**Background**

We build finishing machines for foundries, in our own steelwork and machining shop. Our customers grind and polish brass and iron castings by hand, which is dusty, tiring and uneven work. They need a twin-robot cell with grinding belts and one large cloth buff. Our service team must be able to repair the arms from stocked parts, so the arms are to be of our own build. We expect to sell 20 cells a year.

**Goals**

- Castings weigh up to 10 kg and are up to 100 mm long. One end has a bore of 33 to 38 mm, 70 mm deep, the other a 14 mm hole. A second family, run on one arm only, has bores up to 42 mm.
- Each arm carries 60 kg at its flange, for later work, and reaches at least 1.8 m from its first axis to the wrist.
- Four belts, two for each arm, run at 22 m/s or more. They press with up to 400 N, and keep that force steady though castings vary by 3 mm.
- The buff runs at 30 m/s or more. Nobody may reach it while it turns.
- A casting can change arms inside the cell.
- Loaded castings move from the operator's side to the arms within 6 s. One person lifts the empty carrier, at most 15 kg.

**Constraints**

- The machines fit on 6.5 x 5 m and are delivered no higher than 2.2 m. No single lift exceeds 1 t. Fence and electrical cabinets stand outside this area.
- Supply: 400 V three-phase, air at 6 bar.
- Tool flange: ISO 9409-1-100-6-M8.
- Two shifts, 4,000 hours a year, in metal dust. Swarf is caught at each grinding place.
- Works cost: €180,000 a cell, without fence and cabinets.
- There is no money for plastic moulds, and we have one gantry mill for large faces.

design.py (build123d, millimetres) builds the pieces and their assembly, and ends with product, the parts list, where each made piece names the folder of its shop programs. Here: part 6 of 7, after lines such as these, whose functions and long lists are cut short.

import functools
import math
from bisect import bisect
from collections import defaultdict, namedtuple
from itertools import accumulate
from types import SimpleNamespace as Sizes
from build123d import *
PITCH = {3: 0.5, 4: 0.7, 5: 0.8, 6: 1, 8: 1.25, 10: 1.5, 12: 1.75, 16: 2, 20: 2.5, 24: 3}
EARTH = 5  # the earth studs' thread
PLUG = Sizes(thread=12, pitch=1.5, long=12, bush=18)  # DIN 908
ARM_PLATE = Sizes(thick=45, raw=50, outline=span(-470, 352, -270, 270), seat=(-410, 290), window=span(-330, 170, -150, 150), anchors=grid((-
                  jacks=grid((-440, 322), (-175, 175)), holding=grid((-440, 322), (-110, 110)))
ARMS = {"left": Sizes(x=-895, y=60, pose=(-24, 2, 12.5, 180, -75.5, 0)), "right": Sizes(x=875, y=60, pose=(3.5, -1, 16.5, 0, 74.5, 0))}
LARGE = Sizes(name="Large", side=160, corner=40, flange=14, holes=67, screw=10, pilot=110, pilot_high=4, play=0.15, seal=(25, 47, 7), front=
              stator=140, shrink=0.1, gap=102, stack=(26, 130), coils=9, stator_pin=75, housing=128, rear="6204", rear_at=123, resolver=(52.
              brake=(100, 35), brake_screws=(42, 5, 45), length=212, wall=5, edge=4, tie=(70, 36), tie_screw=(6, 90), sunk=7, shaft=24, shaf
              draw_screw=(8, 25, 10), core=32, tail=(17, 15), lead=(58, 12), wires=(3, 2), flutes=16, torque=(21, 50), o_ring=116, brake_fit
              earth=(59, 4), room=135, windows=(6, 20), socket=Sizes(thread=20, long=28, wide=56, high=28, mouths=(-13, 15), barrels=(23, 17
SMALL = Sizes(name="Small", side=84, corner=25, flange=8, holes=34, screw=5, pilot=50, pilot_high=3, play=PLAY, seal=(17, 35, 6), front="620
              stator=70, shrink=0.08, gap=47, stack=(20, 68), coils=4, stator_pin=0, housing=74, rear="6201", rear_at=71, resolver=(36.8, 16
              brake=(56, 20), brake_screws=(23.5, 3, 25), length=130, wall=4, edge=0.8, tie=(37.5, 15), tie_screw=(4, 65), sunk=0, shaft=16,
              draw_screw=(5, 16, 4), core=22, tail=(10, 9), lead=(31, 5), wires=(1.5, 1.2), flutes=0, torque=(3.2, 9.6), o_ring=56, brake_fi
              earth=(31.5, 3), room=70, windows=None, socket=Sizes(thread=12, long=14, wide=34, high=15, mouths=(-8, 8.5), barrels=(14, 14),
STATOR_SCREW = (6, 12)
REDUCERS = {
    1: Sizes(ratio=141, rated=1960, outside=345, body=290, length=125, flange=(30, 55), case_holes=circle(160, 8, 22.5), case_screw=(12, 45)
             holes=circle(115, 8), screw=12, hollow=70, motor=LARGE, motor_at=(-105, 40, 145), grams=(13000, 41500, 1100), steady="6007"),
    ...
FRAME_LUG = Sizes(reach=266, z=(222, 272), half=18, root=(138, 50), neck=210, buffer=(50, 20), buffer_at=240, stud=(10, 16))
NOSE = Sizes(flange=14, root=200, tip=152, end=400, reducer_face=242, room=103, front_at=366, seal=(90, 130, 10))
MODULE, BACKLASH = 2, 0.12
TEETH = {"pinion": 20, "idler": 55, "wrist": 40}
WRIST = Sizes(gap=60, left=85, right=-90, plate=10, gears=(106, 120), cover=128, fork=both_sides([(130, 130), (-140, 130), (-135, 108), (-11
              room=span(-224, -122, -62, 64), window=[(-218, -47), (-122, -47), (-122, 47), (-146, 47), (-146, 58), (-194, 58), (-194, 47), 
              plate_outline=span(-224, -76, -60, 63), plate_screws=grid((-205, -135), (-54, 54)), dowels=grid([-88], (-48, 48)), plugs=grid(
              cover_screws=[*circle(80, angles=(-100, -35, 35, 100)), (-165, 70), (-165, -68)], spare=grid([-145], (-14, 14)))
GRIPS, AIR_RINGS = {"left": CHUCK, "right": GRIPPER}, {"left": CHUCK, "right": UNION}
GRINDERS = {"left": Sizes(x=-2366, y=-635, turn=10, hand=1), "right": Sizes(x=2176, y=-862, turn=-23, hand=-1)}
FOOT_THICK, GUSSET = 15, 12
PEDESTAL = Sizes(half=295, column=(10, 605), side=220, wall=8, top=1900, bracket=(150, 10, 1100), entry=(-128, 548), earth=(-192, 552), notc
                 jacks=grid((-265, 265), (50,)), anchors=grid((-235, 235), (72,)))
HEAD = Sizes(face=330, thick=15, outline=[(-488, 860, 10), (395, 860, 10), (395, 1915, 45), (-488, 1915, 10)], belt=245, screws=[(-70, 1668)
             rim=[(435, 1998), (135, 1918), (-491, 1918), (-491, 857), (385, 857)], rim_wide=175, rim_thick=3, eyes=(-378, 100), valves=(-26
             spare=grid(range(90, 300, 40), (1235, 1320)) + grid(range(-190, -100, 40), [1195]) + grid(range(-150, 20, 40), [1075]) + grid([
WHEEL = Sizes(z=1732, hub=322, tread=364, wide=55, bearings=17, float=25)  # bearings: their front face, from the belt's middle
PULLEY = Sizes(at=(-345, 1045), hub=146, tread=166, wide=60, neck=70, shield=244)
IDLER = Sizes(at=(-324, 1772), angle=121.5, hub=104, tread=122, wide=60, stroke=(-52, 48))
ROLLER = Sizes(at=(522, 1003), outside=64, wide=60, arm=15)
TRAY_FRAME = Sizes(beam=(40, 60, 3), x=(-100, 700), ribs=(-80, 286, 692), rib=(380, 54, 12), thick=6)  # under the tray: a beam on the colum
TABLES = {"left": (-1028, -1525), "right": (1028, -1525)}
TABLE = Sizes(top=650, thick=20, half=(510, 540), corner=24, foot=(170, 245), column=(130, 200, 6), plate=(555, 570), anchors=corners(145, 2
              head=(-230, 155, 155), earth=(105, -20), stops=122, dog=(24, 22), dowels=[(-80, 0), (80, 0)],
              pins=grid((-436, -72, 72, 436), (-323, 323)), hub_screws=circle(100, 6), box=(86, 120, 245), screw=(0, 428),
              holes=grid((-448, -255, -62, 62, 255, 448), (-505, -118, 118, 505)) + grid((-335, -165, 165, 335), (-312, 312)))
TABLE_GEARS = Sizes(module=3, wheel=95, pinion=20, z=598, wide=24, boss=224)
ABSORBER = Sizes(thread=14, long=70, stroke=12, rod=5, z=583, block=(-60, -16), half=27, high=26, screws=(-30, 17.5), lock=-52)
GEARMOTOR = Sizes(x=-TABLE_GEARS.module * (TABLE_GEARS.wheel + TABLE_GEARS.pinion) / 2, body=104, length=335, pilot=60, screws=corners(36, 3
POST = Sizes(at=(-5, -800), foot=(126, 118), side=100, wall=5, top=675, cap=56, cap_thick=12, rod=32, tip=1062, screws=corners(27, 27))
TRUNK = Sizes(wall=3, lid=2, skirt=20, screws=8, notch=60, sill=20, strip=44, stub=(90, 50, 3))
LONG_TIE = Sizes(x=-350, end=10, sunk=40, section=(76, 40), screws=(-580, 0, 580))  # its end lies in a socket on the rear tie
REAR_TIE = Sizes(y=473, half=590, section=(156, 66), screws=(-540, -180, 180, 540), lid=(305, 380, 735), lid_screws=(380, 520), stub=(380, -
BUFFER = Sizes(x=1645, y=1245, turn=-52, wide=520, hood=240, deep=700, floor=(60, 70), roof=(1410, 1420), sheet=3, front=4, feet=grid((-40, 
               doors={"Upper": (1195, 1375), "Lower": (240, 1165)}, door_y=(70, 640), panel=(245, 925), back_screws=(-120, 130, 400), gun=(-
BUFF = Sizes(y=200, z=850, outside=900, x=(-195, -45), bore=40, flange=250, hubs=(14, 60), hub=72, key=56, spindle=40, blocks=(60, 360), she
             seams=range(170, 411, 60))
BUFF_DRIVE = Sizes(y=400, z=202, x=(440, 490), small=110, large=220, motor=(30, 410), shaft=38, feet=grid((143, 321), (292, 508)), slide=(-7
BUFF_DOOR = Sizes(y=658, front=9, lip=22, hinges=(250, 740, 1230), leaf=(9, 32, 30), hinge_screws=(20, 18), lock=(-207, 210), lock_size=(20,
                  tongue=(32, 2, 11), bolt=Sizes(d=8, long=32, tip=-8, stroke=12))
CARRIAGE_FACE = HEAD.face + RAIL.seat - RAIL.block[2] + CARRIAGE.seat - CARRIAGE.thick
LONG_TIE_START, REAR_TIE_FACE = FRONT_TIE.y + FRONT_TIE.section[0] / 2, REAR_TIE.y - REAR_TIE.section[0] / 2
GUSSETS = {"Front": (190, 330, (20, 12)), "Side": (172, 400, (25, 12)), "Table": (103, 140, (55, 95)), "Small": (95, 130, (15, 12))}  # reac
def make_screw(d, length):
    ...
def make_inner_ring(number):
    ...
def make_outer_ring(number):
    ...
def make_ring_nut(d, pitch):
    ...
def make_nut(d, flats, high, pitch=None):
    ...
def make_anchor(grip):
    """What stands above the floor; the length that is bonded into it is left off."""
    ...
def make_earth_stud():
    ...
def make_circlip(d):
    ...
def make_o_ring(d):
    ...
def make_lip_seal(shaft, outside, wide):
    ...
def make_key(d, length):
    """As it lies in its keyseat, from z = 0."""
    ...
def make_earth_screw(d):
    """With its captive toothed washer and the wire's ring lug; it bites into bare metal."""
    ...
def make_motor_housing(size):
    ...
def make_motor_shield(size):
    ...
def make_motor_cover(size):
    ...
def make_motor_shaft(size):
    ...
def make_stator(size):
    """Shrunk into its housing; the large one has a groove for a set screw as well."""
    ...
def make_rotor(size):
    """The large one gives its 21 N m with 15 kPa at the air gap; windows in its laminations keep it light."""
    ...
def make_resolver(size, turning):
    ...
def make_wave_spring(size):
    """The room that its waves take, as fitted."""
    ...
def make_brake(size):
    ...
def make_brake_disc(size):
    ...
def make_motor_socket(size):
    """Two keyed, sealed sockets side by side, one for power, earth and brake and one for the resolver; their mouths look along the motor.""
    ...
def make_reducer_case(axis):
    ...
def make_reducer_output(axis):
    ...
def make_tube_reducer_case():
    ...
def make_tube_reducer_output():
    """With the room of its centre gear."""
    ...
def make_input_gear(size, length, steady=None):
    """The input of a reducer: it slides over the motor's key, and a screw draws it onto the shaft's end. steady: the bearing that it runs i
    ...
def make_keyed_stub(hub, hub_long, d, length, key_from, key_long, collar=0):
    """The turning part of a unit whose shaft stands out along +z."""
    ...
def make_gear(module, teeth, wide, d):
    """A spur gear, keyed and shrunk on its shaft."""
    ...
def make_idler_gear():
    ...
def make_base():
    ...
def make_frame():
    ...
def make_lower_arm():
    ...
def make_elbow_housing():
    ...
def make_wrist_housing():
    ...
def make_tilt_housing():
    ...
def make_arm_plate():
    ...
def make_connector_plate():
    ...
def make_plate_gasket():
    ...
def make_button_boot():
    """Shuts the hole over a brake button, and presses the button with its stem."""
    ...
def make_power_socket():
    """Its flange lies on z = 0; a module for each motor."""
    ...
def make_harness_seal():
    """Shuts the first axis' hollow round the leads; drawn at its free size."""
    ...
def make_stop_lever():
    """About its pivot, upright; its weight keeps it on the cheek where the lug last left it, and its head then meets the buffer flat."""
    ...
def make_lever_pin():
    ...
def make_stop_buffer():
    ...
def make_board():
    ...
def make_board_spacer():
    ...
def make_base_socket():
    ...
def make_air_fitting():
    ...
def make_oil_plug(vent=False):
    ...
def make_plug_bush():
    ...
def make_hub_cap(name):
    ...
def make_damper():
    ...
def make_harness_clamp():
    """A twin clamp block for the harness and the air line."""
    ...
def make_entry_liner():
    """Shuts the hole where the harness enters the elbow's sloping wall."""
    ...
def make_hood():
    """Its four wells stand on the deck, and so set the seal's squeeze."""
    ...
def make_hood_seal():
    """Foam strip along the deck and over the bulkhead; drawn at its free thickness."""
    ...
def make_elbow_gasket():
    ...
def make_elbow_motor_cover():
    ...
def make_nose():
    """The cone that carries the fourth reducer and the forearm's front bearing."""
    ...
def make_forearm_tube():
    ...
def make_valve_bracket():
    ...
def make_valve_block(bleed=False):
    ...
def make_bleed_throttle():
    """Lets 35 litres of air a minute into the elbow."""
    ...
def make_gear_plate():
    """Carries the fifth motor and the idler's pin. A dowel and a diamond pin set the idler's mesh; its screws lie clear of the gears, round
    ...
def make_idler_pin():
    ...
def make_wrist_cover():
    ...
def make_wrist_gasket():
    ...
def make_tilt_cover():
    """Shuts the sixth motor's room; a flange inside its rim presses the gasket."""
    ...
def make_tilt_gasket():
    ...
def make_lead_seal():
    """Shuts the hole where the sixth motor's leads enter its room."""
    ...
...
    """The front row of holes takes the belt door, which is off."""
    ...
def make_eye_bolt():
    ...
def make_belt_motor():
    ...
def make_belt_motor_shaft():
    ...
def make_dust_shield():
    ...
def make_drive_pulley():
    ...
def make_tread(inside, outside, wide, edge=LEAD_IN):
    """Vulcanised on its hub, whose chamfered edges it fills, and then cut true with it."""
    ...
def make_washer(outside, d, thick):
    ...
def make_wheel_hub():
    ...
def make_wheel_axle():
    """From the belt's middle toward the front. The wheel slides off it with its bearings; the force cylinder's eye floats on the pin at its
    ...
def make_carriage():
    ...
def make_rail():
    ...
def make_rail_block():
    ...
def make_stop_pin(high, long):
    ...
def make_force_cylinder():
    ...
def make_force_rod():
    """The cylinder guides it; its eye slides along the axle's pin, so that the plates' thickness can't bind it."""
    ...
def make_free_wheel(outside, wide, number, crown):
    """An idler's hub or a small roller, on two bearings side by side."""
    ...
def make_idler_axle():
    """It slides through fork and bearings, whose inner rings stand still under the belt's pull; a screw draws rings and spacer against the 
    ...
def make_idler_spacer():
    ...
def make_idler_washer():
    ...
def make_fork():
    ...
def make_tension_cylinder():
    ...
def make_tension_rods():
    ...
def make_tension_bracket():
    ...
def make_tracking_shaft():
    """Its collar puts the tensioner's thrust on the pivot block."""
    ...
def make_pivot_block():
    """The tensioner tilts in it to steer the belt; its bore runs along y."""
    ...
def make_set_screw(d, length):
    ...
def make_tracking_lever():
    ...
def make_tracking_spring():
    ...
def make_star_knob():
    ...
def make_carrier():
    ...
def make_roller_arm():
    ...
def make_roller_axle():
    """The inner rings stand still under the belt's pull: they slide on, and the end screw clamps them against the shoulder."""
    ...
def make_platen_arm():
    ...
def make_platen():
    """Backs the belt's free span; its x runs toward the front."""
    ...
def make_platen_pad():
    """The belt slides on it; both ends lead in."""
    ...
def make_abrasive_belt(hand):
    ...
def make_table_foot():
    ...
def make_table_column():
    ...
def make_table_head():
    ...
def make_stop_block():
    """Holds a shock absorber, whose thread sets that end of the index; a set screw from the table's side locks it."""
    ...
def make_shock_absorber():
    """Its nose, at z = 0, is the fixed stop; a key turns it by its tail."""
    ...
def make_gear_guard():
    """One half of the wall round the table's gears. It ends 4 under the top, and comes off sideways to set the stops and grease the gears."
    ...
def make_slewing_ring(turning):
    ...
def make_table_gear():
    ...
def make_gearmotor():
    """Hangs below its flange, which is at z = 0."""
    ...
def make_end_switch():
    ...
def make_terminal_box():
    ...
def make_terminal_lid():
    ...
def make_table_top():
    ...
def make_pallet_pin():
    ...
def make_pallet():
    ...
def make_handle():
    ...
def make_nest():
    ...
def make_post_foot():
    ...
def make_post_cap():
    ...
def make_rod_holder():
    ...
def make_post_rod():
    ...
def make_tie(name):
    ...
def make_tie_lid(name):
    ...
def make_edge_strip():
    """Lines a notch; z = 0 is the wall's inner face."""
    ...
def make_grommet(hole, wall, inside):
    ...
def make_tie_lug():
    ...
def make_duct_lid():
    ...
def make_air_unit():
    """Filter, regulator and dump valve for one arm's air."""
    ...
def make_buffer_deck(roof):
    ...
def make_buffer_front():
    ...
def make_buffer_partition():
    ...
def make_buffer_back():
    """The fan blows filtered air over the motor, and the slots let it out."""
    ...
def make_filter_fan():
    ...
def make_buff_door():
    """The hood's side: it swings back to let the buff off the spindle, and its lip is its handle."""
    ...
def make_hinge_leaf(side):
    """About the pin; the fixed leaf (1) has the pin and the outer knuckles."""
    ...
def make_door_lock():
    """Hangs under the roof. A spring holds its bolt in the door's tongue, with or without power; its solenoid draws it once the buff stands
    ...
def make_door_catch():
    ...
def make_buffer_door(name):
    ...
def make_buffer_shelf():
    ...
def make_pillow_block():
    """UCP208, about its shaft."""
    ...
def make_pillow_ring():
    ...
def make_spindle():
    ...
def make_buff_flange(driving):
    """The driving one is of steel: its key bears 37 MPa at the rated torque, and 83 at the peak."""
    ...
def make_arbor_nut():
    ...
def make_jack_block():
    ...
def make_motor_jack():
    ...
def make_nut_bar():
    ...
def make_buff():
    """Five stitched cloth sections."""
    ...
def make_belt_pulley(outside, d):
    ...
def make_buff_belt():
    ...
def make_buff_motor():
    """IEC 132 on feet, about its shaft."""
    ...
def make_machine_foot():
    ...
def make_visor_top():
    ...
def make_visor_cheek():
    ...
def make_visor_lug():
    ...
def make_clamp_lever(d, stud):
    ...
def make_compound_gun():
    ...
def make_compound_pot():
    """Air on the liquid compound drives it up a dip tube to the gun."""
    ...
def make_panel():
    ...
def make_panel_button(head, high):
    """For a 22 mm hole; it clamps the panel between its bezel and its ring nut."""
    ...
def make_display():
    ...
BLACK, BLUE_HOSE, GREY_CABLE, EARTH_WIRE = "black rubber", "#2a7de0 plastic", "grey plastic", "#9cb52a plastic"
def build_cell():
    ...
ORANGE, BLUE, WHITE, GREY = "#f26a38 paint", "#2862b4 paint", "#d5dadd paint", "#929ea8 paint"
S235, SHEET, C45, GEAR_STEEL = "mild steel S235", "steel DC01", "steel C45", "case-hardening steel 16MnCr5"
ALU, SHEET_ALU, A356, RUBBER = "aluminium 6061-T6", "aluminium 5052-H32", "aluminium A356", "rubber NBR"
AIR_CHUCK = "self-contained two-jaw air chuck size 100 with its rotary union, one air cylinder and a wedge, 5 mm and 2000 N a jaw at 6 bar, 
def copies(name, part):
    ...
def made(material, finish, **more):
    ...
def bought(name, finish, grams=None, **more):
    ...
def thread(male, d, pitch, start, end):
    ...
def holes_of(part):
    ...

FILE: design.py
# A cycle: seconds, the six axes of the left and of the right arm, whether they grip, and the tables
CYCLE = [(0.9, (7, 17, 1, 0, 18, 0), (-8, 12, -2, 0, -10, 0), 0, 0),  # down to the pallets
         (0.3, (7, 17, 1, 0, 18, 0), (-8, 12, -2, 0, -10, 0), 1, 0),
         (1.3, (-40, -28, 0, -52, 56, -90), (54, -32, 0, 32, -56, 90), 1, 50),  # to the contact wheels
         (1.1, (-35, -29, 8, -90, 45, 120), (40, -32, 10, 91, -34, -120), 1, 100),  # rolling the work over them
         (1.2, (-33, -28, 22, -76, 32, -60), (34, -30, 10, 64, -11, 60), 1, 150),  # down along the free belts
         (1.3, (0, 0, 0, 0, 0, 0), (0, 0, 0, 0, 0, 0), 0, 180)]


def show():
    steps = []
    for (seconds, left, right, gripping, tables), since in zip(CYCLE, accumulate(step[0] for step in CYCLE)):
        move = {f"{side} axis {k}": angle for side, pose in zip(ARMS, (left, right)) for k, angle in enumerate(pose, 1)}
        move |= {f"{side} gripper": gripping * g.lift for side, g in GRIPS.items()} | {f"{side} turntable": tables for side in TABLES}
        move |= {f"{side} {head} head drive": round(-900 * since) for side in GRINDERS for head in ("front", "rear")}
        steps.append({"move": move | {"buff motor": round(600 * since)}, "seconds": seconds})
    return steps


if __name__ == "__main__":
    cell = build_cell()
    assembly = Compound(children=[
        *copies("Arm plate", make_arm_plate()),  # Arm plate
        *copies("Base", make_base()),  # Base
        *copies("Frame", make_frame()),  # Frame
        *copies("Lower arm", make_lower_arm()),  # Lower arm
        *copies("Elbow housing", make_elbow_housing()),  # Elbow housing
        *copies("Wrist housing", make_wrist_housing()),  # Wrist housing
        *copies("Tilt housing", make_tilt_housing()),  # Tilt housing
        *copies("Nose", make_nose()),  # Nose
        *copies("Forearm tube", make_forearm_tube()),  # Forearm tube
        *copies("Hood", make_hood()),  # Hood
        *copies("Hood seal", make_hood_seal()),  # Hood seal
        *copies("Elbow motor cover", make_elbow_motor_cover()),  # Elbow motor cover
        *copies("Elbow gasket", make_elbow_gasket()),  # Elbow gasket
        *copies("Wrist cover", make_wrist_cover()),  # Wrist cover
        *copies("Wrist gasket", make_wrist_gasket()),  # Wrist gasket
        *copies("Tilt cover", make_tilt_cover()),  # Tilt cover
        *copies("Tilt gasket", make_tilt_gasket()),  # Tilt gasket
        *copies("Shoulder cap", make_hub_cap("Shoulder")),  # Shoulder cap
        *copies("Elbow cap", make_hub_cap("Elbow")),  # Elbow cap
        *copies("Connector plate", make_connector_plate()),  # Connector plate
        *copies("Plate gasket", make_plate_gasket()),  # Plate gasket
        *copies("Button boot", make_button_boot()),  # Button boot
        *copies("Brake board", make_board()),  # Brake board
        *copies("Measuring board", make_board()),  # Measuring board
        *copies("Board spacer", make_board_spacer()),  # Board spacer
        *copies("Base socket", make_base_socket()),  # Base socket
        *copies("Power socket", make_power_socket()),  # Power socket
        *copies("Socket nut", make_ring_nut(32, 1.5)),  # Socket nut
        *copies("Air fitting", make_air_fitting()),  # Air fitting
        *copies("Fitting nut", make_ring_nut(16, 1.5)),  # Fitting nut
        *copies("Earth stud", make_earth_stud()),  # Earth stud
        *copies("Anchor", make_anchor(FOOT_THICK)),  # Anchor
        *copies("Long anchor", make_anchor(ARM_PLATE.raw)),  # Long anchor
        *copies("Entry liner", make_entry_liner()),  # Entry liner
        *copies("Lead seal", make_lead_seal()),  # Lead seal
        *copies("Harness seal", make_harness_seal()),  # Harness seal
        *copies("Button nut", make_ring_nut(22, 1)),  # Button nut
        *copies("Oil plug", make_oil_plug()),  # Oil plug
        *copies("Vent plug", make_oil_plug(True)),  # Vent plug
        *copies("Plug bush", make_plug_bush()),  # Plug bush
        *copies("Damper", make_damper()),  # Damper
        *copies("Stop lever", make_stop_lever()),  # Stop lever
        *copies("Lever pin", make_lever_pin()),  # Lever pin
        *copies("Stop buffer", make_stop_buffer()),  # Stop buffer
        *copies("Harness clamp", make_harness_clamp()),  # Harness clamp
        *copies("Large motor housing", make_motor_housing("Large")),  # Large motor housing
        *copies("Large motor shield", make_motor_shield("Large")),  # Large motor shield
        *copies("Large motor cover", make_motor_cover("Large")),  # Large motor cover
        *copies("Large motor shaft", make_motor_shaft("Large")),  # Large motor shaft
        *copies("Large stator", make_stator("Large")),  # Large stator
        *copies("Stator screw", make_set_screw(*STATOR_SCREW)),  # Stator screw
        *copies("Large rotor", make_rotor("Large")),  # Large rotor
        *copies("Large resolver stator", make_resolver("Large", False)),  # Large resolver stator
        *copies("Large resolver rotor", make_resolver("Large", True)),  # Large resolver rotor
        *copies("Large brake", make_brake("Large")),  # Large brake
        *copies("Large brake disc", make_brake_disc("Large")),  # Large brake disc
        *copies("Large motor socket", make_motor_socket("Large")),  # Large motor socket
        *copies("Large earth screw", make_earth_screw(LARGE.earth[1])),  # Large earth screw
        *copies("Large shaft seal", make_lip_seal(*LARGE.seal)),  # Large shaft seal
        *copies("Large wave spring", make_wave_spring("Large")),  # Large wave spring
        *copies("Small motor housing", make_motor_housing("Small")),  # Small motor housing
        *copies("Small motor shield", make_motor_shield("Small")),  # Small motor shield
        *copies("Small motor cover", make_motor_cover("Small")),  # Small motor cover
        *copies("Small motor shaft", make_motor_shaft("Small")),  # Small motor shaft
        *copies("Small stator", make_stator("Small")),  # Small stator
        *copies("Small rotor", make_rotor("Small")),  # Small rotor
        *copies("Small resolver stator", make_resolver("Small", False)),  # Small resolver stator
        *copies("Small resolver rotor", make_resolver("Small", True)),  # Small resolver rotor
        *copies("Small brake", make_brake("Small")),  # Small brake
        *copies("Small brake disc", make_brake_disc("Small")),  # Small brake disc
        *copies("Small motor socket", make_motor_socket("Small")),  # Small motor socket
        *copies("Small earth screw", make_earth_screw(SMALL.earth[1])),  # Small earth screw
        *copies("Small shaft seal", make_lip_seal(*SMALL.seal)),  # Small shaft seal
        *copies("Small wave spring", make_wave_spring("Small")),  # Small wave spring
        *copies("Large O-ring", make_o_ring(LARGE.o_ring)),  # Large O-ring
        *copies("Small O-ring", make_o_ring(SMALL.o_ring)),  # Small O-ring
        *copies("Forearm seal", make_lip_seal(*NOSE.seal)),  # Forearm seal
        *copies("Sleeve seal", make_lip_seal(*REDUCERS[4].seal)),  # Sleeve seal
        *copies("Shoulder seal", make_lip_seal(*REDUCERS[2].seal)),  # Shoulder seal
        *copies("Reducer 1 case", make_reducer_case(1)),  # Reducer 1 case
        *copies("Reducer 1 output", make_reducer_output(1)),  # Reducer 1 output
        *copies("Reducer 1 input", make_input_gear("Large", 190, REDUCERS[1].steady)),  # Reducer 1 input
        *copies("Reducer 2 case", make_reducer_case(2)),  # Reducer 2 case
        *copies("Reducer 2 output", make_reducer_output(2)),  # Reducer 2 output
        *copies("Reducer 2 input", make_input_gear("Large", 120)),  # Reducer 2 input
        *copies("Reducer 3 case", make_reducer_case(3)),  # Reducer 3 case
        *copies("Reducer 3 output", make_reducer_output(3)),  # Reducer 3 output
        *copies("Reducer 3 input", make_input_gear("Large", 85)),  # Reducer 3 input
        *copies("Reducer 4 case", make_tube_reducer_case()),  # Reducer 4 case
        *copies("Reducer 4 output", make_tube_reducer_output()),  # Reducer 4 output
        *copies("Reducer 4 input", make_input_gear("Small", 45)),  # Reducer 4 input
        *copies("Reducer 5 case", make_reducer_case(5)),  # Reducer 5 case
        *copies("Reducer 5 output", make_reducer_output(5)),  # Reducer 5 output
        *copies("Reducer 5 input", make_keyed_stub(28, 37, 16, 16.5, 1.5, 14, 5)),  # Reducer 5 input
        *copies("Reducer 6 case", make_reducer_case(6)),  # Reducer 6 case
        *copies("Reducer 6 output", make_reducer_output(6)),  # Reducer 6 output
        *copies("Reducer 6 input", make_input_gear("Small", 45)),  # Reducer 6 input
        *copies("Wrist pinion", make_gear(MODULE, TEETH["pinion"], WRIST.gears[1] - WRIST.gears[0], SMALL.shaft)),  # Wrist pinion
        *copies("Wrist gear", make_gear(MODULE, TEETH["wrist"], WRIST.gears[1] - WRIST.gears[0], SMALL.shaft)),  # Wrist gear
        *copies("Idler gear", make_idler_gear()),  # Idler gear
        *copies("Idler pin", make_idler_pin()),  # Idler pin
        *copies("Gear plate", make_gear_plate()),  # Gear plate
        *copies("Valve bracket", make_valve_bracket()),  # Valve bracket
        *copies("Valve block", make_valve_block(True)),  # Valve block
        *copies("Bleed throttle", make_bleed_throttle()),  # Bleed throttle
        *copies("Regulator block", make_valve_block()),  # Regulator block
        *copies("Trunnion", make_trunnion()),  # Trunnion
        *copies("Torque arm", make_torque_arm()),  # Torque arm
        *copies("Tool flange", make_tool_flange()),  # Tool flange
        *copies("Union adapter", make_union_adapter()),  # Union adapter
        *copies("Dowel", make_dowel(8, 20)),  # Dowel
        *copies("Diamond pin", make_diamond_pin()),  # Diamond pin
        *copies("Union rotor", make_union_rotor()),  # Union rotor
        *copies("Union ring", make_union_ring("right")),  # Union ring
        *copies("Gripper body", make_gripper_body()),  # Gripper body
        *copies("Gripper piston", make_gripper_piston("right")),  # Gripper piston
        *copies("Gripper jaw", make_gripper_jaw("right")),  # Gripper jaw
        *copies("Finger", make_finger()),  # Finger
        *copies("Chuck body", make_chuck_body()),  # Chuck body
        *copies("Chuck ring", make_union_ring("left")),  # Chuck ring
        *copies("Chuck piston", make_gripper_piston("left")),  # Chuck piston
        *copies("Chuck jaw", make_gripper_jaw("left")),  # Chuck jaw
        *copies("Chuck finger", make_chuck_finger()),  # Chuck finger
        *copies("Key 24x28", make_key(24, 28)),  # Key 24x28
        *copies("Key 16x14", make_key(16, 14)),  # Key 16x14
        *copies("Key 28x50", make_key(28, 50)),  # Key 28x50
        *copies("Key 24x20", make_key(24, 20)),  # Key 24x20
        *copies("Key 38x70", make_key(38, 70)),  # Key 38x70
        *copies("Key 40x40", make_key(40, 40)),  # Key 40x40

        *copies("Key 40x56", make_key(BUFF.bore, BUFF.key)),  # Key 40x56
        *copies("Circlip 35", make_circlip(35)),  # Circlip 35
        *copies("Circlip 47", make_circlip(47)),  # Circlip 47
        *copies("Circlip 62", make_circlip(62)),  # Circlip 62
        *copies("Bearing 6201 inner", make_inner_ring("6201")),  # Bearing 6201 inner
        *copies("Bearing 6201 outer", make_outer_ring("6201")),  # Bearing 6201 outer
        *copies("Bearing 6202 inner", make_inner_ring("6202")),  # Bearing 6202 inner
        *copies("Bearing 6202 outer", make_outer_ring("6202")),  # Bearing 6202 outer
        *copies("Bearing 6203 inner", make_inner_ring("6203")),  # Bearing 6203 inner
        *copies("Bearing 6203 outer", make_outer_ring("6203")),  # Bearing 6203 outer
        *copies("Bearing 6204 inner", make_inner_ring("6204")),  # Bearing 6204 inner
        *copies("Bearing 6204 outer", make_outer_ring("6204")),  # Bearing 6204 outer
        *copies("Bearing 6205 inner", make_inner_ring("6205")),  # Bearing 6205 inner
        *copies("Bearing 6205 outer", make_outer_ring("6205")),  # Bearing 6205 outer
        *copies("Bearing 6206 inner", make_inner_ring("6206")),  # Bearing 6206 inner
        *copies("Bearing 6206 outer", make_outer_ring("6206")),  # Bearing 6206 outer
        *copies("Bearing 6007 inner", make_inner_ring("6007")),  # Bearing 6007 inner
        *copies("Bearing 6007 outer", make_outer_ring("6007")),  # Bearing 6007 outer
        *copies("Bearing 6016 inner", make_inner_ring("6016")),  # Bearing 6016 inner
        *copies("Bearing 6016 outer", make_outer_ring("6016")),  # Bearing 6016 outer
        *copies("Bearing 6910 inner", make_inner_ring("6910")),  # Bearing 6910 inner
        *copies("Bearing 6910 outer", make_outer_ring("6910")),  # Bearing 6910 outer
        *copies("Pedestal foot", make_pedestal_foot()),  # Pedestal foot
        *copies("Grinder column", make_tube(PEDESTAL.side, PEDESTAL.side, PEDESTAL.wall, PEDESTAL.top - FOOT_THICK)),  # Grinder column
        *copies("Front gusset", make_gusset(*GUSSETS["Front"])),  # Front gusset
        *copies("Side gusset", make_gusset(*GUSSETS["Side"])),  # Side gusset
        *copies("Head bracket", make_head_bracket()),  # Head bracket
        *copies("Column cap", make_column_cap()),  # Column cap
        *copies("Tray", make_tray(1)),  # Tray
        *copies("Mirrored tray", make_tray(-1)),  # Mirrored tray
        *copies("Tray beam", make_tube(*TRAY_FRAME.beam, TRAY_FRAME.x[1] - TRAY_FRAME.x[0])),  # Tray beam
        *copies("Tray rib", make_tray_rib()),  # Tray rib
        *copies("Hopper grating", make_hopper_grating()),  # Hopper grating
        *copies("Swarf box", make_swarf_box()),  # Swarf box
        *copies("Hopper chute", make_funnel_wall("Hopper", "chute")),  # Hopper chute
        *copies("Hopper side", make_funnel_wall("Hopper", "side")),  # Hopper side
        *copies("Hopper end", make_funnel_wall("Hopper", "end")),  # Hopper end
        *copies("Bin chute", make_funnel_wall("Bin", "chute")),  # Bin chute
        *copies("Bin side", make_funnel_wall("Bin", "side")),  # Bin side
        *copies("Bin end", make_funnel_wall("Bin", "end")),  # Bin end
        *copies("Jack screw", make_jack_screw()),  # Jack screw
        *copies("Head plate", make_head_plate()),  # Head plate
        *copies("Guard rim", make_guard_rim()),  # Guard rim
        *copies("Eye bolt", make_eye_bolt()),  # Eye bolt
        *copies("Belt motor", make_belt_motor()),  # Belt motor
        *copies("Belt motor shaft", make_belt_motor_shaft()),  # Belt motor shaft
        *copies("Dust shield", make_dust_shield()),  # Dust shield
        *copies("Drive pulley", make_drive_pulley()),  # Drive pulley
        *copies("Pulley tread", make_tread(PULLEY.hub, PULLEY.tread, PULLEY.wide)),  # Pulley tread
        *copies("Pulley washer", make_washer(42, 10, 5)),  # Pulley washer
        *copies("Wheel washer", make_washer(39, 12, 5)),  # Wheel washer
        *copies("Roller washer", make_washer(21, 8, 3)),  # Roller washer
        *copies("Rail", make_rail()),  # Rail
        *copies("Rail block", make_rail_block()),  # Rail block
        *copies("Carriage stop", make_stop_pin(HEAD.face - CARRIAGE_FACE, HEAD.thick - 1)),  # Carriage stop
        *copies("Carriage", make_carriage()),  # Carriage
        *copies("Wheel axle", make_wheel_axle()),  # Wheel axle
        *copies("Force cylinder", make_force_cylinder()),  # Force cylinder
        *copies("Force rod", make_force_rod()),  # Force rod
        *copies("Wheel hub", make_wheel_hub()),  # Wheel hub
        *copies("Wheel tread", make_tread(WHEEL.hub, WHEEL.tread, WHEEL.wide, 0)),  # Wheel tread
        *copies("Tension bracket", make_tension_bracket()),  # Tension bracket
        *copies("Tracking shaft", make_tracking_shaft()),  # Tracking shaft
        *copies("Pivot block", make_pivot_block()),  # Pivot block
        *copies("Tracking lever", make_tracking_lever()),  # Tracking lever
        *copies("Tracking spring", make_tracking_spring()),  # Tracking spring
        *copies("Tracking lock", make_set_screw(8, 20)),  # Tracking lock
        *copies("Tracking knob", make_star_knob()),  # Tracking knob
        *copies("Tension cylinder", make_tension_cylinder()),  # Tension cylinder
        *copies("Tension rods", make_tension_rods()),  # Tension rods
        *copies("Fork", make_fork()),  # Fork
        *copies("Idler hub", make_free_wheel(IDLER.hub, IDLER.wide, "6204", 0)),  # Idler hub
        *copies("Idler tread", make_tread(IDLER.hub, IDLER.tread, IDLER.wide)),  # Idler tread
        *copies("Idler axle", make_idler_axle()),  # Idler axle
        *copies("Idler spacer", make_idler_spacer()),  # Idler spacer
        *copies("Idler washer", make_idler_washer()),  # Idler washer
        *copies("Carrier", make_carrier()),  # Carrier
        *copies("Roller arm", make_roller_arm()),  # Roller arm
        *copies("Roller axle", make_roller_axle()),  # Roller axle
        *copies("Roller", make_free_wheel(ROLLER.outside, ROLLER.wide, "6202", 0.5)),  # Roller
        *copies("Platen arm", make_platen_arm()),  # Platen arm
        *copies("Platen", make_platen()),  # Platen
        *copies("Platen pad", make_platen_pad()),  # Platen pad
        *copies("Short belt", make_abrasive_belt(1)),  # Short belt
        *copies("Long belt", make_abrasive_belt(-1)),  # Long belt
        *copies("Table foot", make_table_foot()),  # Table foot
        *copies("Table column", make_table_column()),  # Table column
        *copies("Table gusset", make_gusset(*GUSSETS["Table"])),  # Table gusset
        *copies("Small gusset", make_gusset(*GUSSETS["Small"])),  # Small gusset
        *copies("Table head", make_table_head()),  # Table head
        *copies("Gear guard", make_gear_guard()),  # Gear guard
        *copies("Table stop", make_stop_pin(*TABLE.dog)),  # Table stop
        *copies("Stop block", make_stop_block()),  # Stop block
        *copies("Shock absorber", make_shock_absorber()),  # Shock absorber
        *copies("Absorber rod", make_dowel(ABSORBER.rod, 3 * ABSORBER.stroke)),  # Absorber rod
        *copies("Absorber lock", make_set_screw(6, ABSORBER.half - ABSORBER.thread // 2)),  # Absorber lock
        *copies("Slewing outer ring", make_slewing_ring(False)),  # Slewing outer ring
        *copies("Slewing inner ring", make_slewing_ring(True)),  # Slewing inner ring
        *copies("Gearmotor", make_gearmotor()),  # Gearmotor
        *copies("Gearmotor shaft", make_keyed_stub(32.5, 63, GEARMOTOR.shaft, 63.5, 41.5, 20)),  # Gearmotor shaft
        *copies("Table pinion", make_gear(TABLE_GEARS.module, TABLE_GEARS.pinion, TABLE_GEARS.wide, GEARMOTOR.shaft)),  # Table pinion
        *copies("Table gear", make_table_gear()),  # Table gear
        *copies("End switch", make_end_switch()),  # End switch
        *copies("Switch nut", make_nut(12, 18, 6, 1)),  # Switch nut
        *copies("Table top", make_table_top()),  # Table top
        *copies("Pallet pin", make_pallet_pin()),  # Pallet pin
        *copies("Pallet", make_pallet()),  # Pallet
        *copies("Handle", make_handle()),  # Handle
        *copies("Nest", make_nest()),  # Nest
        *copies("Terminal box", make_terminal_box()),  # Terminal box
        *copies("Terminal lid", make_terminal_lid()),  # Terminal lid
        *copies("Post foot", make_post_foot()),  # Post foot
        *copies("Post column", make_tube(POST.side, POST.side, POST.wall, POST.top - POST.cap_thick - FOOT_THICK)),  # Post column
        *copies("Post cap", make_post_cap()),  # Post cap
        *copies("Rod holder", make_rod_holder()),  # Rod holder
        *copies("Post rod", make_post_rod()),  # Post rod
        *copies("Front tie", make_tie("Front")),  # Front tie
        *copies("Front tie lid", make_tie_lid("Front")),  # Front tie lid
        *copies("Tie lug", make_tie_lug()),  # Tie lug
        *copies("Long tie", make_tie("Long")),  # Long tie
        *copies("Long tie lid", make_tie_lid("Long")),  # Long tie lid
        *copies("Rear tie", make_tie("Rear")),  # Rear tie
        *copies("Rear tie lid", make_tie_lid("Rear")),  # Rear tie lid
        *copies("Stub duct", make_tube(*TRUNK.stub, REAR_TIE_FACE - REAR_TIE.stub[1])),  # Stub duct
        *copies("Tie socket", make_tube(*TRUNK.stub, REAR_TIE_FACE - LONG_TIE.end)),  # Tie socket
        *copies("Duct lid", make_duct_lid()),  # Duct lid
        *copies("Edge strip", make_edge_strip()),  # Edge strip
        *copies("Hose grommet", make_grommet(16, BUFFER.sheet, 10)),  # Hose grommet
        *copies("Plate grommet", make_grommet(24, HEAD.thick, 20)),  # Plate grommet
        *copies("Floor grommet", make_grommet(48, 10, 43)),  # Floor grommet
        *copies("Air unit", make_air_unit()),  # Air unit
        *copies("Buffer floor", make_buffer_deck(False)),  # Buffer floor
        *copies("Buffer roof", make_buffer_deck(True)),  # Buffer roof
        *copies("Buffer front", make_buffer_front()),  # Buffer front
        *copies("Buffer partition", make_buffer_partition()),  # Buffer partition
        *copies("Buffer back", make_buffer_back()),  # Buffer back
        *copies("Buff door", make_buff_door()),  # Buff door
        *copies("Hinge leaf", make_hinge_leaf(1)),  # Hinge leaf
        *copies("Door leaf", make_hinge_leaf(-1)),  # Door leaf
        *copies("Door lock", make_door_lock()),  # Door lock
        *copies("Lock bolt", make_dowel(BUFF_DOOR.bolt.d, BUFF_DOOR.bolt.long)),  # Lock bolt
        *copies("Door catch", make_door_catch()),  # Door catch
        *copies("Filter fan", make_filter_fan()),  # Filter fan
        *copies("Buffer shelf", make_buffer_shelf()),  # Buffer shelf
        *copies("Upper door", make_buffer_door("Upper")),  # Upper door
        *copies("Lower door", make_buffer_door("Lower")),  # Lower door
        *copies("Visor top", make_visor_top()),  # Visor top
        *copies("Visor cheek", make_visor_cheek()),  # Visor cheek
        *copies("Visor lug", make_visor_lug()),  # Visor lug
        *copies("Bin floor", make_bin_floor()),  # Bin floor
        *copies("Machine foot", make_machine_foot()),  # Machine foot
        *copies("Foot nut", make_nut(16, 24, 14.8)),  # Foot nut
        *copies("Nut bar", make_nut_bar()),  # Nut bar
        *copies("Jack block", make_jack_block()),  # Jack block
        *copies("Motor jack", make_motor_jack()),  # Motor jack
        *copies("Jack nut", make_nut(10, 16, 8.4)),  # Jack nut
        *copies("Visor nut", make_nut(10, 17, 8)),  # Visor nut
        *copies("Spindle", make_spindle()),  # Spindle
        *copies("Pillow block", make_pillow_block()),  # Pillow block
        *copies("Pillow block ring", make_pillow_ring()),  # Pillow block ring
        *copies("Spindle pulley", make_belt_pulley(BUFF_DRIVE.large, BUFF.spindle)),  # Spindle pulley
        *copies("Motor pulley", make_belt_pulley(BUFF_DRIVE.small, BUFF_DRIVE.shaft)),  # Motor pulley
        *copies("Buff motor", make_buff_motor()),  # Buff motor
        *copies("Buff motor shaft", make_keyed_stub(48.5, 289.5, BUFF_DRIVE.shaft, 80, 5, 70)),  # Buff motor shaft
        *copies("Buff belt", make_buff_belt()),  # Buff belt
        *copies("Buff flange", make_buff_flange(False)),  # Buff flange
        *copies("Drive flange", make_buff_flange(True)),  # Drive flange
        *copies("Buff", make_buff()),  # Buff
        *copies("Arbor nut", make_arbor_nut()),  # Arbor nut
        *copies("Compound gun", make_compound_gun()),  # Compound gun
        *copies("Gun valve", make_valve_block()),  # Gun valve
        *copies("Compound pot", make_compound_pot()),  # Compound pot
        *copies("Gun lever", make_clamp_lever(8, 22)),  # Gun lever
        *copies("Visor lever", make_clamp_lever(10, 32)),  # Visor lever
        *copies("Panel", make_panel()),  # Panel
        *copies("Stop button", make_panel_button(44, 34)),  # Stop button
        *copies("Start button", make_panel_button(26, 12)),  # Start button
        *copies("Speed knob", make_panel_button(18, 20)),  # Speed knob
        *copies("Display", make_display()),  # Display
        *copies("Screw M3x6", make_screw(3, 6)),  # Screw M3x6
        *copies("Screw M3x25", make_screw(3, 25)),  # Screw M3x25
        *copies("Screw M4x6", make_screw(4, 6)),  # Screw M4x6
        *copies("Screw M4x8", make_screw(4, 8)),  # Screw M4x8
        *copies("Screw M4x10", make_screw(4, 10)),  # Screw M4x10
        *copies("Screw M4x16", make_screw(4, 16)),  # Screw M4x16
        *copies("Screw M4x65", make_screw(4, 65)),  # Screw M4x65
        *copies("Screw M5x8", make_screw(5, 8)),  # Screw M5x8
        *copies("Screw M5x12", make_screw(5, 12)),  # Screw M5x12
        *copies("Screw M5x16", make_screw(5, 16)),  # Screw M5x16
        *copies("Screw M5x20", make_screw(5, 20)),  # Screw M5x20
        *copies("Screw M5x25", make_screw(5, 25)),  # Screw M5x25
        *copies("Screw M5x30", make_screw(5, 30)),  # Screw M5x30
        *copies("Screw M5x45", make_screw(5, 45)),  # Screw M5x45
        *copies("Screw M5x65", make_screw(5, 65)),  # Screw M5x65
        *copies("Screw M6x10", make_screw(6, 10)),  # Screw M6x10
        *copies("Screw M6x16", make_screw(6, 16)),  # Screw M6x16
        *copies("Screw M6x20", make_screw(6, 20)),  # Screw M6x20
        *copies("Screw M6x25", make_screw(6, 25)),  # Screw M6x25
        *copies("Screw M6x30", make_screw(6, 30)),  # Screw M6x30
        *copies("Screw M6x65", make_screw(6, 65)),  # Screw M6x65
        *copies("Screw M6x70", make_screw(6, 70)),  # Screw M6x70
        *copies("Screw M6x90", make_screw(6, 90)),  # Screw M6x90
        *copies("Screw M8x10", make_screw(8, 10)),  # Screw M8x10
        *copies("Screw M8x16", make_screw(8, 16)),  # Screw M8x16
        *copies("Screw M8x20", make_screw(8, 20)),  # Screw M8x20
        *copies("Screw M8x25", make_screw(8, 25)),  # Screw M8x25
        *copies("Screw M8x30", make_screw(8, 30)),  # Screw M8x30
        *copies("Screw M8x35", make_screw(8, 35)),  # Screw M8x35
        *copies("Screw M8x40", make_screw(8, 40)),  # Screw M8x40
        *copies("Screw M8x50", make_screw(8, 50)),  # Screw M8x50
        *copies("Screw M8x80", make_screw(8, 80)),  # Screw M8x80
        *copies("Screw M10x12", make_screw(10, 12)),  # Screw M10x12
        *copies("Screw M10x25", make_screw(10, 25)),  # Screw M10x25
        *copies("Screw M10x30", make_screw(10, 30)),  # Screw M10x30
        *copies("Screw M10x40", make_screw(10, 40)),  # Screw M10x40
        *copies("Screw M12x20", make_screw(12, 20)),  # Screw M12x20
        *copies("Screw M12x25", make_screw(12, 25)),  # Screw M12x25
        *copies("Screw M12x30", make_screw(12, 30)),  # Screw M12x30
        *copies("Screw M12x45", make_screw(12, 45)),  # Screw M12x45
        *copies("Screw M12x130", make_screw(12, 130)),  # Screw M12x130
        *copies("Screw M16x50", make_screw(16, 50)),  # Screw M16x50
    ])

    pieces = {
        "Arm plate": made(S235, "black paint"),
        "Base": made("ductile iron", ORANGE),
        "Frame": made("ductile iron", ORANGE),
        "Lower arm": made("cast iron", ORANGE),
        "Elbow housing": made(A356, ORANGE),
        "Wrist housing": made(A356, ORANGE),
        "Tilt housing": made(A356, ORANGE),
        "Nose": made(ALU, ORANGE),
        "Forearm tube": made("aluminium 7075-T6", ORANGE),
        "Hood": made("PA12", ORANGE),
        "Hood seal": bought("self-adhesive closed-cell foam strip, 4 thick, cut to fit", BLACK, 15, material="foam"),
        "Elbow motor cover": made("PA12", ORANGE),
        "Elbow gasket": made(RUBBER, BLACK),
        "Wrist cover": made("PA12", ORANGE),
        "Wrist gasket": made(RUBBER, BLACK),
        "Tilt cover": made("PA12", ORANGE),
        "Tilt gasket": made(RUBBER, BLACK),
        "Shoulder cap": made(SHEET_ALU, ORANGE),
        "Elbow cap": made(SHEET_ALU, ORANGE),
        "Connector plate": made(SHEET_ALU, ORANGE),
        "Plate gasket": made(RUBBER, BLACK),
        "Button boot": bought("silicone button boot with plunger for a 6 mm hole, IP67", BLACK, 1, material="silicone"),
        "Brake board": made("FR4", "green plastic"),
        "Measuring board": made("FR4", "green plastic"),
        "Board spacer": bought("hexagon spacer M3 x 10, male and female", "brass", 2, threads=[thread(True, 3, 0.5, 0, -4.5), *holes_of(make_board_spacer())]),
        "Base socket": bought("keyed panel socket M32 with gasket, IP67: 12 poles 60 V 8 A for brakes, valves and RS-485", "zinc steel", 120, threads=[thread(True, 32, 1.5, 0, -18)]),
        "Power socket": bought("rectangular modular panel socket size 24 B with gasket, IP65: 9 poles 690 V 40 A, 12 poles 500 V 16 A, earth", "grey paint", 420),
        "Socket nut": bought("lock nut M32x1.5", "zinc steel", threads=holes_of(make_ring_nut(32, 1.5))),
        "Air fitting": bought("bulkhead push-in fitting M16x1.5 for 10 mm hose", "brass", threads=[thread(True, 16, 1.5, 0, -20)]),
        "Fitting nut": bought("lock nut M16x1.5", "brass", threads=holes_of(make_ring_nut(16, 1.5))),
        "Earth stud": bought("earth stud M5 with serrated washer, ring lug and two nuts", "brass", threads=[thread(True, EARTH, 0.8, 0, -EARTH)]),
        "Anchor": bought("resin anchor M16 with washer and nut", "zinc steel"),
        "Long anchor": bought("long resin anchor M16 with washer and nut", "zinc steel"),
        "Entry liner": bought("split multi-cable sealing insert for a 44 mm hole", BLACK, 14, material="rubber"),
        "Lead seal": bought("split two-cable sealing insert for a 26 mm hole", BLACK, 4, material="rubber"),
        "Harness seal": bought("split multi-cable sealing insert for a 70 mm hole", BLACK, 70, material="rubber"),
        "Button nut": bought("ring nut M22x1", "black plastic", 2, threads=holes_of(make_ring_nut(22, 1))),
        "Oil plug": bought("screw plug DIN 908 M12x1.5 with bonded seal", "zinc steel", threads=[thread(True, PLUG.thread, PLUG.pitch, 0, -PLUG.long)]),
        "Vent plug": bought("vent plug M12x1.5 with relief valve and bonded seal", "brass", threads=[thread(True, PLUG.thread, PLUG.pitch, 0, -PLUG.long)]),
        "Plug bush": bought("bond-in threaded bush M12x1.5, 18 x 12", "brass", threads=holes_of(make_plug_bush())),
        "Damper": bought("rubber damper 46 x 46 x 16 on a steel plate", BLACK, 70),
        "Stop lever": made("structural steel S355", "zinc steel"),
        "Lever pin": made("alloy steel 42CrMo4", "steel"),
        "Stop buffer": bought("polyurethane end buffer 50 x 20, 90 Shore A, on a steel plate with stud M10x16", "#c9a35a plastic", 95, threads=[thread(True, FRAME_LUG.stud[0], 1.5, 0, -FRAME_LUG.stud[1])]),
        "Harness clamp": bought("twin hose clamp 22 mm", "#ee6a3a plastic", 45),
        "Large motor housing": made(ALU, ORANGE),
        "Large motor shield": made(ALU, ORANGE),
        "Large motor cover": made(ALU, ORANGE),
        "Large motor shaft": made("alloy steel 42CrMo4", "steel"),
        "Large stator": bought("frameless servo motor 4.4 kW 21 N m 400 V, up to 5400 rpm", "copper", 5400),
        "Stator screw": {"bought": "ISO4026 M6x12"},
        "Large rotor": bought("frameless servo motor 4.4 kW 21 N m 400 V, up to 5400 rpm", "steel", 3500),
        "Large resolver stator": bought("resolver size 21, 10 kHz, ratio 0.5", "copper", 210),
        "Large resolver rotor": bought("resolver size 21, 10 kHz, ratio 0.5", "steel", 80),
        "Large brake": bought("spring-applied brake 24 V 32 N m 20 W", "blackened steel", 1500),
        "Large brake disc": bought("spring-applied brake 24 V 32 N m 20 W", "steel", 180),
        "Large motor socket": bought("angled twin motor socket, IP67: M23, 5 poles and earth 630 V 30 A, and M17, 7 poles 60 V", "zinc steel", 190, threads=[thread(True, LARGE.socket.thread, 1.5, 0, -6)]),
        "Large earth screw": bought("earth screw M4x8 with captive toothed washer and ring lug", "brass", threads=[thread(True, 4, PITCH[4], 0, -8)]),
        "Large shaft seal": bought("radial shaft seal 25x47x7", BLACK, 18, material="rubber NBR"),
        "Large wave spring": bought("wave spring washer for a 6204, 3.2 free, 2 fitted, 150 N", "blackened steel", 2, material="spring steel"),
        "Small motor housing": made(ALU, "black paint"),
        "Small motor shield": made(ALU, "black paint"),
        "Small motor cover": made(ALU, "black paint"),
        "Small motor shaft": made("alloy steel 42CrMo4", "steel"),
        "Small stator": bought("frameless servo motor 1 kW 3.2 N m 400 V, up to 4500 rpm", "copper", 700),
        "Small rotor": bought("frameless servo motor 1 kW 3.2 N m 400 V, up to 4500 rpm", "steel", 390),
        "Small resolver stator": bought("resolver size 15, 10 kHz, ratio 0.5", "copper", 65),
        "Small resolver rotor": bought("resolver size 15, 10 kHz, ratio 0.5", "steel", 25),
        "Small brake": bought("spring-applied brake 24 V 4 N m 10 W", "blackened steel", 290),
        "Small brake disc": bought("spring-applied brake 24 V 4 N m 10 W", "steel", 45),
        "Small motor socket": bought("angled twin motor socket, IP67: M12 M-coded, 5 poles and earth 630 V 8 A, and M12 A-coded, 8 poles 30 V", "zinc steel", 35, threads=[thread(True, SMALL.socket.thread, 1.5, 0, -6)]),
        "Small earth screw": bought("earth screw M3x6 with captive toothed washer and ring lug", "brass", threads=[thread(True, 3, PITCH[3], 0, -6)]),
        "Small shaft seal": bought("radial shaft seal 17x35x6", BLACK, 8, material="rubber NBR"),
        "Small wave spring": bought("wave spring washer for a 6201, 3 free, 2 fitted, 70 N", "blackened steel", 1, material="spring steel"),
        "Large O-ring": {"bought": "ORING 116x2"},
        "Small O-ring": {"bought": "ORING 56x2"},
        "Forearm seal": bought("radial shaft seal 90x130x10", BLACK, 90, material="rubber NBR"),
        "Sleeve seal": bought("radial shaft seal 48x62x8", BLACK, 20, material="rubber NBR"),
        "Shoulder seal": bought("radial shaft seal 230x260x15", BLACK, 280, material="rubber NBR"),
        "Reducer 1 case": bought("sealed hollow cycloidal reducer 1960 N m with centre gear, 141:1", "blackened steel", REDUCERS[1].grams[0]),
        "Reducer 1 output": bought("sealed hollow cycloidal reducer 1960 N m with centre gear, 141:1", "steel", REDUCERS[1].grams[1]),
        "Reducer 1 input": bought("sealed hollow cycloidal reducer 1960 N m with centre gear, 141:1", "steel", REDUCERS[1].grams[2]),
        "Reducer 2 case": bought("cycloidal reducer 3136 N m, 185:1", "blackened steel", REDUCERS[2].grams[0]),
        "Reducer 2 output": bought("cycloidal reducer 3136 N m, 185:1", "steel", REDUCERS[2].grams[1], threads=holes_of(make_reducer_output(2))),
        "Reducer 2 input": bought("cycloidal reducer 3136 N m, 185:1", "steel", REDUCERS[2].grams[2]),
        "Reducer 3 case": bought("sealed cycloidal reducer 1568 N m, 145:1", "blackened steel", REDUCERS[3].grams[0], threads=holes_of(make_reducer_case(3))),
        "Reducer 3 output": bought("sealed cycloidal reducer 1568 N m, 145:1", "steel", REDUCERS[3].grams[1], threads=holes_of(make_reducer_output(3))),
        "Reducer 3 input": bought("sealed cycloidal reducer 1568 N m, 145:1", "steel", REDUCERS[3].grams[2]),
        "Reducer 4 case": bought("sealed hollow cycloidal reducer 265 N m with centre gear, 100:1", "blackened steel", REDUCERS[4].grams[0]),
        "Reducer 4 output": bought("sealed hollow cycloidal reducer 265 N m with centre gear, 100:1", "steel", REDUCERS[4].grams[1]),
        "Reducer 4 input": bought("sealed hollow cycloidal reducer 265 N m with centre gear, 100:1", "steel", REDUCERS[4].grams[2]),
        "Reducer 5 case": bought("sealed cycloidal reducer 245 N m, 51:1", "blackened steel", REDUCERS[5].grams[0]),
        "Reducer 5 output": bought("sealed cycloidal reducer 245 N m, 51:1", "steel", REDUCERS[5].grams[1]),
        "Reducer 5 input": bought("sealed cycloidal reducer 245 N m, 51:1", "steel", REDUCERS[5].grams[2]),
        "Reducer 6 case": bought("sealed cycloidal reducer 122 N m, 59:1", "blackened steel", REDUCERS[6].grams[0]),
        "Reducer 6 output": bought("sealed cycloidal reducer 122 N m, 59:1", "steel", REDUCERS[6].grams[1], threads=holes_of(make_reducer_output(6))),
        "Reducer 6 input": bought("sealed cycloidal reducer 122 N m, 59:1", "steel", REDUCERS[6].grams[2]),
        "Wrist pinion": made(GEAR_STEEL, "steel"),
        "Wrist gear": made(GEAR_STEEL, "steel"),
        "Idler gear": made(GEAR_STEEL, "steel"),
        "Idler pin": made("alloy steel 42CrMo4", "steel"),
        "Gear plate": made(ALU, "aluminium"),
        "Valve bracket": made(S235, "zinc steel"),
        "Valve block": bought("valve terminal, three 5/2 valves 24 V 1 W, IP65", "light grey plastic", 450, threads=holes_of(make_valve_block(True))),
        "Bleed throttle": bought("push-in fitting M10x1 for 8 mm hose, with a fixed throttle of 0.8 mm", "brass", 18, threads=[thread(True, 10, 1, 0, -6)]),
        "Regulator block": bought("valve terminal, two proportional pressure regulators and a 5/2 valve, 24 V 6 W", "light grey plastic", 520),
        "Trunnion": made("alloy steel 42CrMo4", "steel"),
        "Torque arm": made(ALU, WHITE),
        "Tool flange": made("alloy steel 42CrMo4", "steel"),
        "Union adapter": made(ALU, "aluminium"),
        "Dowel": {"bought": "ISO2338 8x20"},
        "Diamond pin": bought("diamond locating pin 8 x 20, shank p6, head 7.95, hardened", "steel", 6),
        "Union rotor": bought("rotary union, 2 air ways 10 bar", "blackened steel", 1300, threads=holes_of(make_union_rotor())),
        "Union ring": bought("rotary union, 2 air ways 10 bar", "black paint", 600),
        "Gripper body": bought("centric two-jaw gripper size 100 with one air cylinder and a wedge, 8 mm and 2000 N a jaw at 6 bar, with check valves", "aluminium", 1400),
        "Gripper piston": bought("centric two-jaw gripper size 100 with one air cylinder and a wedge, 8 mm and 2000 N a jaw at 6 bar, with check valves", "steel", 300),
        "Gripper jaw": bought("centric two-jaw gripper size 100 with one air cylinder and a wedge, 8 mm and 2000 N a jaw at 6 bar, with check valves", "blackened steel", 150, threads=holes_of(make_gripper_jaw("right"))),
        "Finger": made("alloy steel 42CrMo4", "steel"),
        "Chuck body": bought(AIR_CHUCK, "blackened steel", 1880),
        "Chuck ring": bought(AIR_CHUCK, "black paint", 260),
        "Chuck piston": bought(AIR_CHUCK, "steel", 300),
        "Chuck jaw": bought(AIR_CHUCK, "blackened steel", 75, threads=holes_of(make_gripper_jaw("left"))),
        "Chuck finger": made("alloy steel 42CrMo4", "blackened steel"),
        "Key 24x28": bought("parallel key DIN 6885 A 8x7x28", "steel"),
        "Key 16x14": bought("parallel key DIN 6885 A 5x5x14", "steel"),
        "Key 28x50": bought("parallel key DIN 6885 A 8x7x50", "steel"),
        "Key 24x20": bought("parallel key DIN 6885 A 8x7x20", "steel"),
        "Key 38x70": bought("parallel key DIN 6885 A 10x8x70", "steel"),
        "Key 40x40": bought("parallel key DIN 6885 A 12x8x40", "steel"),
        "Key 40x56": bought("parallel key DIN 6885 A 12x8x56", "steel"),
        "Circlip 35": bought("circlip DIN 472 for a bore of 35", "blackened steel", material="spring steel", flexible=True),
        "Circlip 47": bought("circlip DIN 472 for a bore of 47", "blackened steel", material="spring steel", flexible=True),
        "Circlip 62": bought("circlip DIN 472 for a bore of 62", "blackened steel", material="spring steel", flexible=True),
        "Bearing 6201 inner": bought("sealed ball bearing 6201-2RS", "steel", 13),
        "Bearing 6201 outer": bought("sealed ball bearing 6201-2RS", "steel", 24),
        "Bearing 6202 inner": bought("sealed ball bearing 6202-2RS C3", "steel", 16),
        "Bearing 6202 outer": bought("sealed ball bearing 6202-2RS C3", "steel", 29),
        "Bearing 6203 inner": bought("sealed ball bearing 6203-2RS", "steel", 23),
        "Bearing 6203 outer": bought("sealed ball bearing 6203-2RS", "steel", 42),
        "Bearing 6204 inner": bought("sealed ball bearing 6204-2RS C3", "steel", 37),
        "Bearing 6204 outer": bought("sealed ball bearing 6204-2RS C3", "steel", 69),
        "Bearing 6205 inner": bought("sealed ball bearing 6205-2RS", "steel", 45),
        "Bearing 6205 outer": bought("sealed ball bearing 6205-2RS", "steel", 83),
        "Bearing 6206 inner": bought("sealed ball bearing 6206-2RS C3", "steel", 70),
        "Bearing 6206 outer": bought("sealed ball bearing 6206-2RS C3", "steel", 130),
        "Bearing 6007 inner": bought("sealed ball bearing 6007-2RS", "steel", 55),
        "Bearing 6007 outer": bought("sealed ball bearing 6007-2RS", "steel", 100),
        "Bearing 6016 inner": bought("sealed ball bearing 6016-2RS C3", "steel", 298),
        "Bearing 6016 outer": bought("sealed ball bearing 6016-2RS C3", "steel", 552),
        "Bearing 6910 inner": bought("sealed ball bearing 6910-2RS", "steel", 46),
        "Bearing 6910 outer": bought("sealed ball bearing 6910-2RS", "steel", 84),
        "Pedestal foot": made(S235, BLUE),
        "Grinder column": made(S235, BLUE),
        "Front gusset": made(S235, BLUE),
        "Side gusset": made(S235, BLUE),
        "Head bracket": made(S235, BLUE),
        "Column cap": made(S235, BLUE),
        "Tray": made(SHEET, BLUE),
        "Mirrored tray": made(SHEET, BLUE),
        "Tray beam": made(S235, BLUE),
        "Tray rib": made(S235, BLUE),
        "Hopper grating": made(S235, BLUE),
        "Swarf box": bought("stainless steel container GN 1/2, 325 x 265 x 100", "stainless steel"),
        "Hopper chute": made(SHEET, BLUE),
        "Hopper side": made(SHEET, BLUE),
        "Hopper end": made(SHEET, BLUE),
        "Bin chute": made(SHEET, BLUE),
        "Bin side": made(SHEET, BLUE),
        "Bin end": made(SHEET, BLUE),
        "Jack screw": bought("levelling stud DIN 913 M12x55", "blackened steel", threads=[thread(True, 12, 1.75, 0, -55)]),
        "Head plate": made(S235, "#77797d paint"),
        "Guard rim": made(S235, BLUE),
        "Eye bolt": bought("lifting eye DIN 580 M10", "zinc steel", threads=[thread(True, 10, 1.5, 0, -17)]),
        "Belt motor": bought("three-phase motor IEC 112 B5, 400 V 4 kW 2900 rpm", "#5d6f86 paint", 31000),
        "Belt motor shaft": bought("three-phase motor IEC 112 B5, 400 V 4 kW 2900 rpm", "steel", 1900, threads=holes_of(make_belt_motor_shaft())),
        "Dust shield": made(ALU, "aluminium"),
        "Drive pulley": made(ALU, "aluminium"),
        "Pulley tread": made(RUBBER, BLACK),
        "Pulley washer": made(S235, "blackened steel"),
        "Wheel washer": made(S235, "blackened steel"),
        "Roller washer": made(S235, "blackened steel"),
        "Rail": bought("ball rail guide size 20, rail 300 long with two flanged blocks", "steel", 660),
        "Rail block": bought("ball rail guide size 20, rail 300 long with two flanged blocks", "light grey paint", 400, threads=holes_of(make_rail_block())),
        "Carriage stop": made(C45, "steel"),
        "Carriage": made(S235, "zinc steel"),
        "Wheel axle": made(C45, "steel"),

        "Force cylinder": bought("low-friction air cylinder, bore 40, stroke 125, 6 bar", "aluminium", 1000),
        "Force rod": bought("low-friction air cylinder, bore 40, stroke 125, 6 bar", "steel", 200),
        "Wheel hub": made(ALU, "aluminium"),
        "Wheel tread": made(RUBBER, "#b9692c plastic"),
        "Tension bracket": made(ALU, BLUE),
        "Tracking shaft": made(C45, "steel"),
        "Pivot block": made(ALU, WHITE),
        "Tracking lever": made(ALU, "aluminium"),
        "Tracking spring": made("spring steel", "zinc steel"),
        "Tracking lock": {"bought": "ISO4026 M8x20"},
        "Tracking knob": bought("star knob 63 with stud M10x125", "black plastic", 130, threads=[thread(True, 10, 1.5, 0, -125)]),
        "Tension cylinder": bought("twin-rod air cylinder with push-in fittings, bore 50, stroke 100, 6 bar", "aluminium", 1250),
        "Tension rods": bought("twin-rod air cylinder with push-in fittings, bore 50, stroke 100, 6 bar", "steel", 550, threads=holes_of(make_tension_rods())),
        "Fork": made(ALU, BLUE),
        "Idler hub": made(ALU, "aluminium"),
        "Idler tread": made(RUBBER, BLACK),
        "Idler axle": made(C45, "steel"),
        "Idler spacer": made(C45, "steel"),
        "Idler washer": made(S235, "blackened steel"),
        "Carrier": made(S235, WHITE),
        "Roller arm": made(S235, WHITE),
        "Roller axle": made(C45, "steel"),
        "Roller": made(C45, "blackened steel"),
        "Platen arm": made(S235, WHITE),
        "Platen": made(S235, WHITE),
        "Platen pad": bought("graphite slip pad on felt, 130 x 58 x 3", "dark grey cloth", 15, material="felt"),
        "Short belt": bought("abrasive cloth belt 50 x 3615", "#a8a09a cloth", 190, material="fabric"),
        "Long belt": bought("abrasive cloth belt 50 x 3645", "#a8a09a cloth", 190, material="fabric"),
        "Table foot": made(S235, BLUE),
        "Table column": made(S235, BLUE),
        "Table gusset": made(S235, BLUE),
        "Small gusset": made(S235, BLUE),
        "Table head": made(S235, BLUE, threads=holes_of(make_table_head())),
        "Gear guard": made(SHEET, BLUE),
        "Table stop": made(C45, "steel"),
        "Stop block": made(C45, "blackened steel", threads=holes_of(make_stop_block())),
        "Shock absorber": bought("hydraulic shock absorber M14x1.5 with return spring and fixed stop, 12 mm stroke, 20 J", "blackened steel", 55, threads=[thread(True, ABSORBER.thread, 1.5, 0, -ABSORBER.long)]),
        "Absorber rod": bought("hydraulic shock absorber M14x1.5 with return spring and fixed stop, 12 mm stroke, 20 J", "steel", 6),
        "Absorber lock": bought("set screw M6x20 with brass pad", "blackened steel", threads=[thread(True, 6, 1, 0, -20)]),
        "Slewing outer ring": bought("crossed roller slewing bearing 80 x 165 x 22", "steel", 1500),
        "Slewing inner ring": bought("crossed roller slewing bearing 80 x 165 x 22", "steel", 1100, threads=holes_of(make_slewing_ring(True))),
        "Gearmotor": bought("three-phase brake motor with encoder and gearhead 35:1, 400 V 0.37 kW", "#a9b0b3 paint", 9500, threads=holes_of(make_gearmotor())),
        "Gearmotor shaft": bought("three-phase brake motor with encoder and gearhead 35:1, 400 V 0.37 kW", "steel", 700),
        "Table pinion": made(GEAR_STEEL, "steel"),
        "Table gear": made(C45, "blackened steel"),
        "End switch": bought("inductive proximity sensor M12, range 4 mm, 24 V", "brass", 30, threads=[thread(True, 12, 1, 0, -50)]),
        "Switch nut": {"bought": "ISO4035 M12x1"},
        "Table top": made(ALU, "aluminium"),
        "Pallet pin": made("stainless steel 303", "stainless steel"),
        "Pallet": made(ALU, "aluminium"),
        "Handle": bought("bridge handle 100", "black plastic", 60),
        "Nest": made("acetal (POM)", "dark grey plastic"),
        "Terminal box": bought("terminal box 245 x 120 x 86 with terminals, glands and screwed lid", "light grey paint", 1300),
        "Terminal lid": bought("terminal box 245 x 120 x 86 with terminals, glands and screwed lid", "light grey paint", 400),
        "Post foot": made(S235, BLUE),
        "Post column": made(S235, BLUE),
        "Post cap": made(S235, BLUE),
        "Rod holder": made(C45, "blackened steel"),
        "Post rod": made(C45, "steel"),
        "Front tie": made(S235, GREY),
        "Front tie lid": made(SHEET, GREY),
        "Tie lug": made(S235, GREY),
        "Long tie": made(S235, GREY),
        "Long tie lid": made(SHEET, GREY),
        "Rear tie": made(S235, GREY),
        "Rear tie lid": made(SHEET, GREY),
        "Stub duct": made(S235, GREY),
        "Tie socket": made(S235, GREY),
        "Duct lid": made(SHEET, "#66737f paint"),
        "Edge strip": bought("adhesive-lined rubber grommet strip for 3 mm sheet, 100 long", BLACK, 4, material="rubber"),
        "Hose grommet": bought("rubber grommet for a 16 mm hole", BLACK, 2, material="rubber"),
        "Plate grommet": bought("rubber grommet for a 24 mm hole", BLACK, 4, material="rubber"),
        "Floor grommet": bought("rubber grommet for a 48 mm hole", BLACK, 9, material="rubber"),
        "Air unit": bought("air service unit G1/4 with dump valve, 6 bar", "dark grey plastic", 900),
        "Buffer floor": made(S235, BLUE),
        "Buffer roof": made(S235, BLUE),
        "Buffer front": made(S235, BLUE),
        "Buffer partition": made(S235, BLUE),
        "Buffer back": made(S235, BLUE),
        "Buff door": made(S235, BLUE),
        "Hinge leaf": bought("screw-on hinge 60 x 64, 180 degrees", "zinc steel", 90),
        "Door leaf": bought("screw-on hinge 60 x 64, 180 degrees", "zinc steel", 80),
        "Door lock": bought("spring-locked guard lock, released by a solenoid, with two safety outputs, 24 V 8 W, 2500 N", "red plastic", 580),
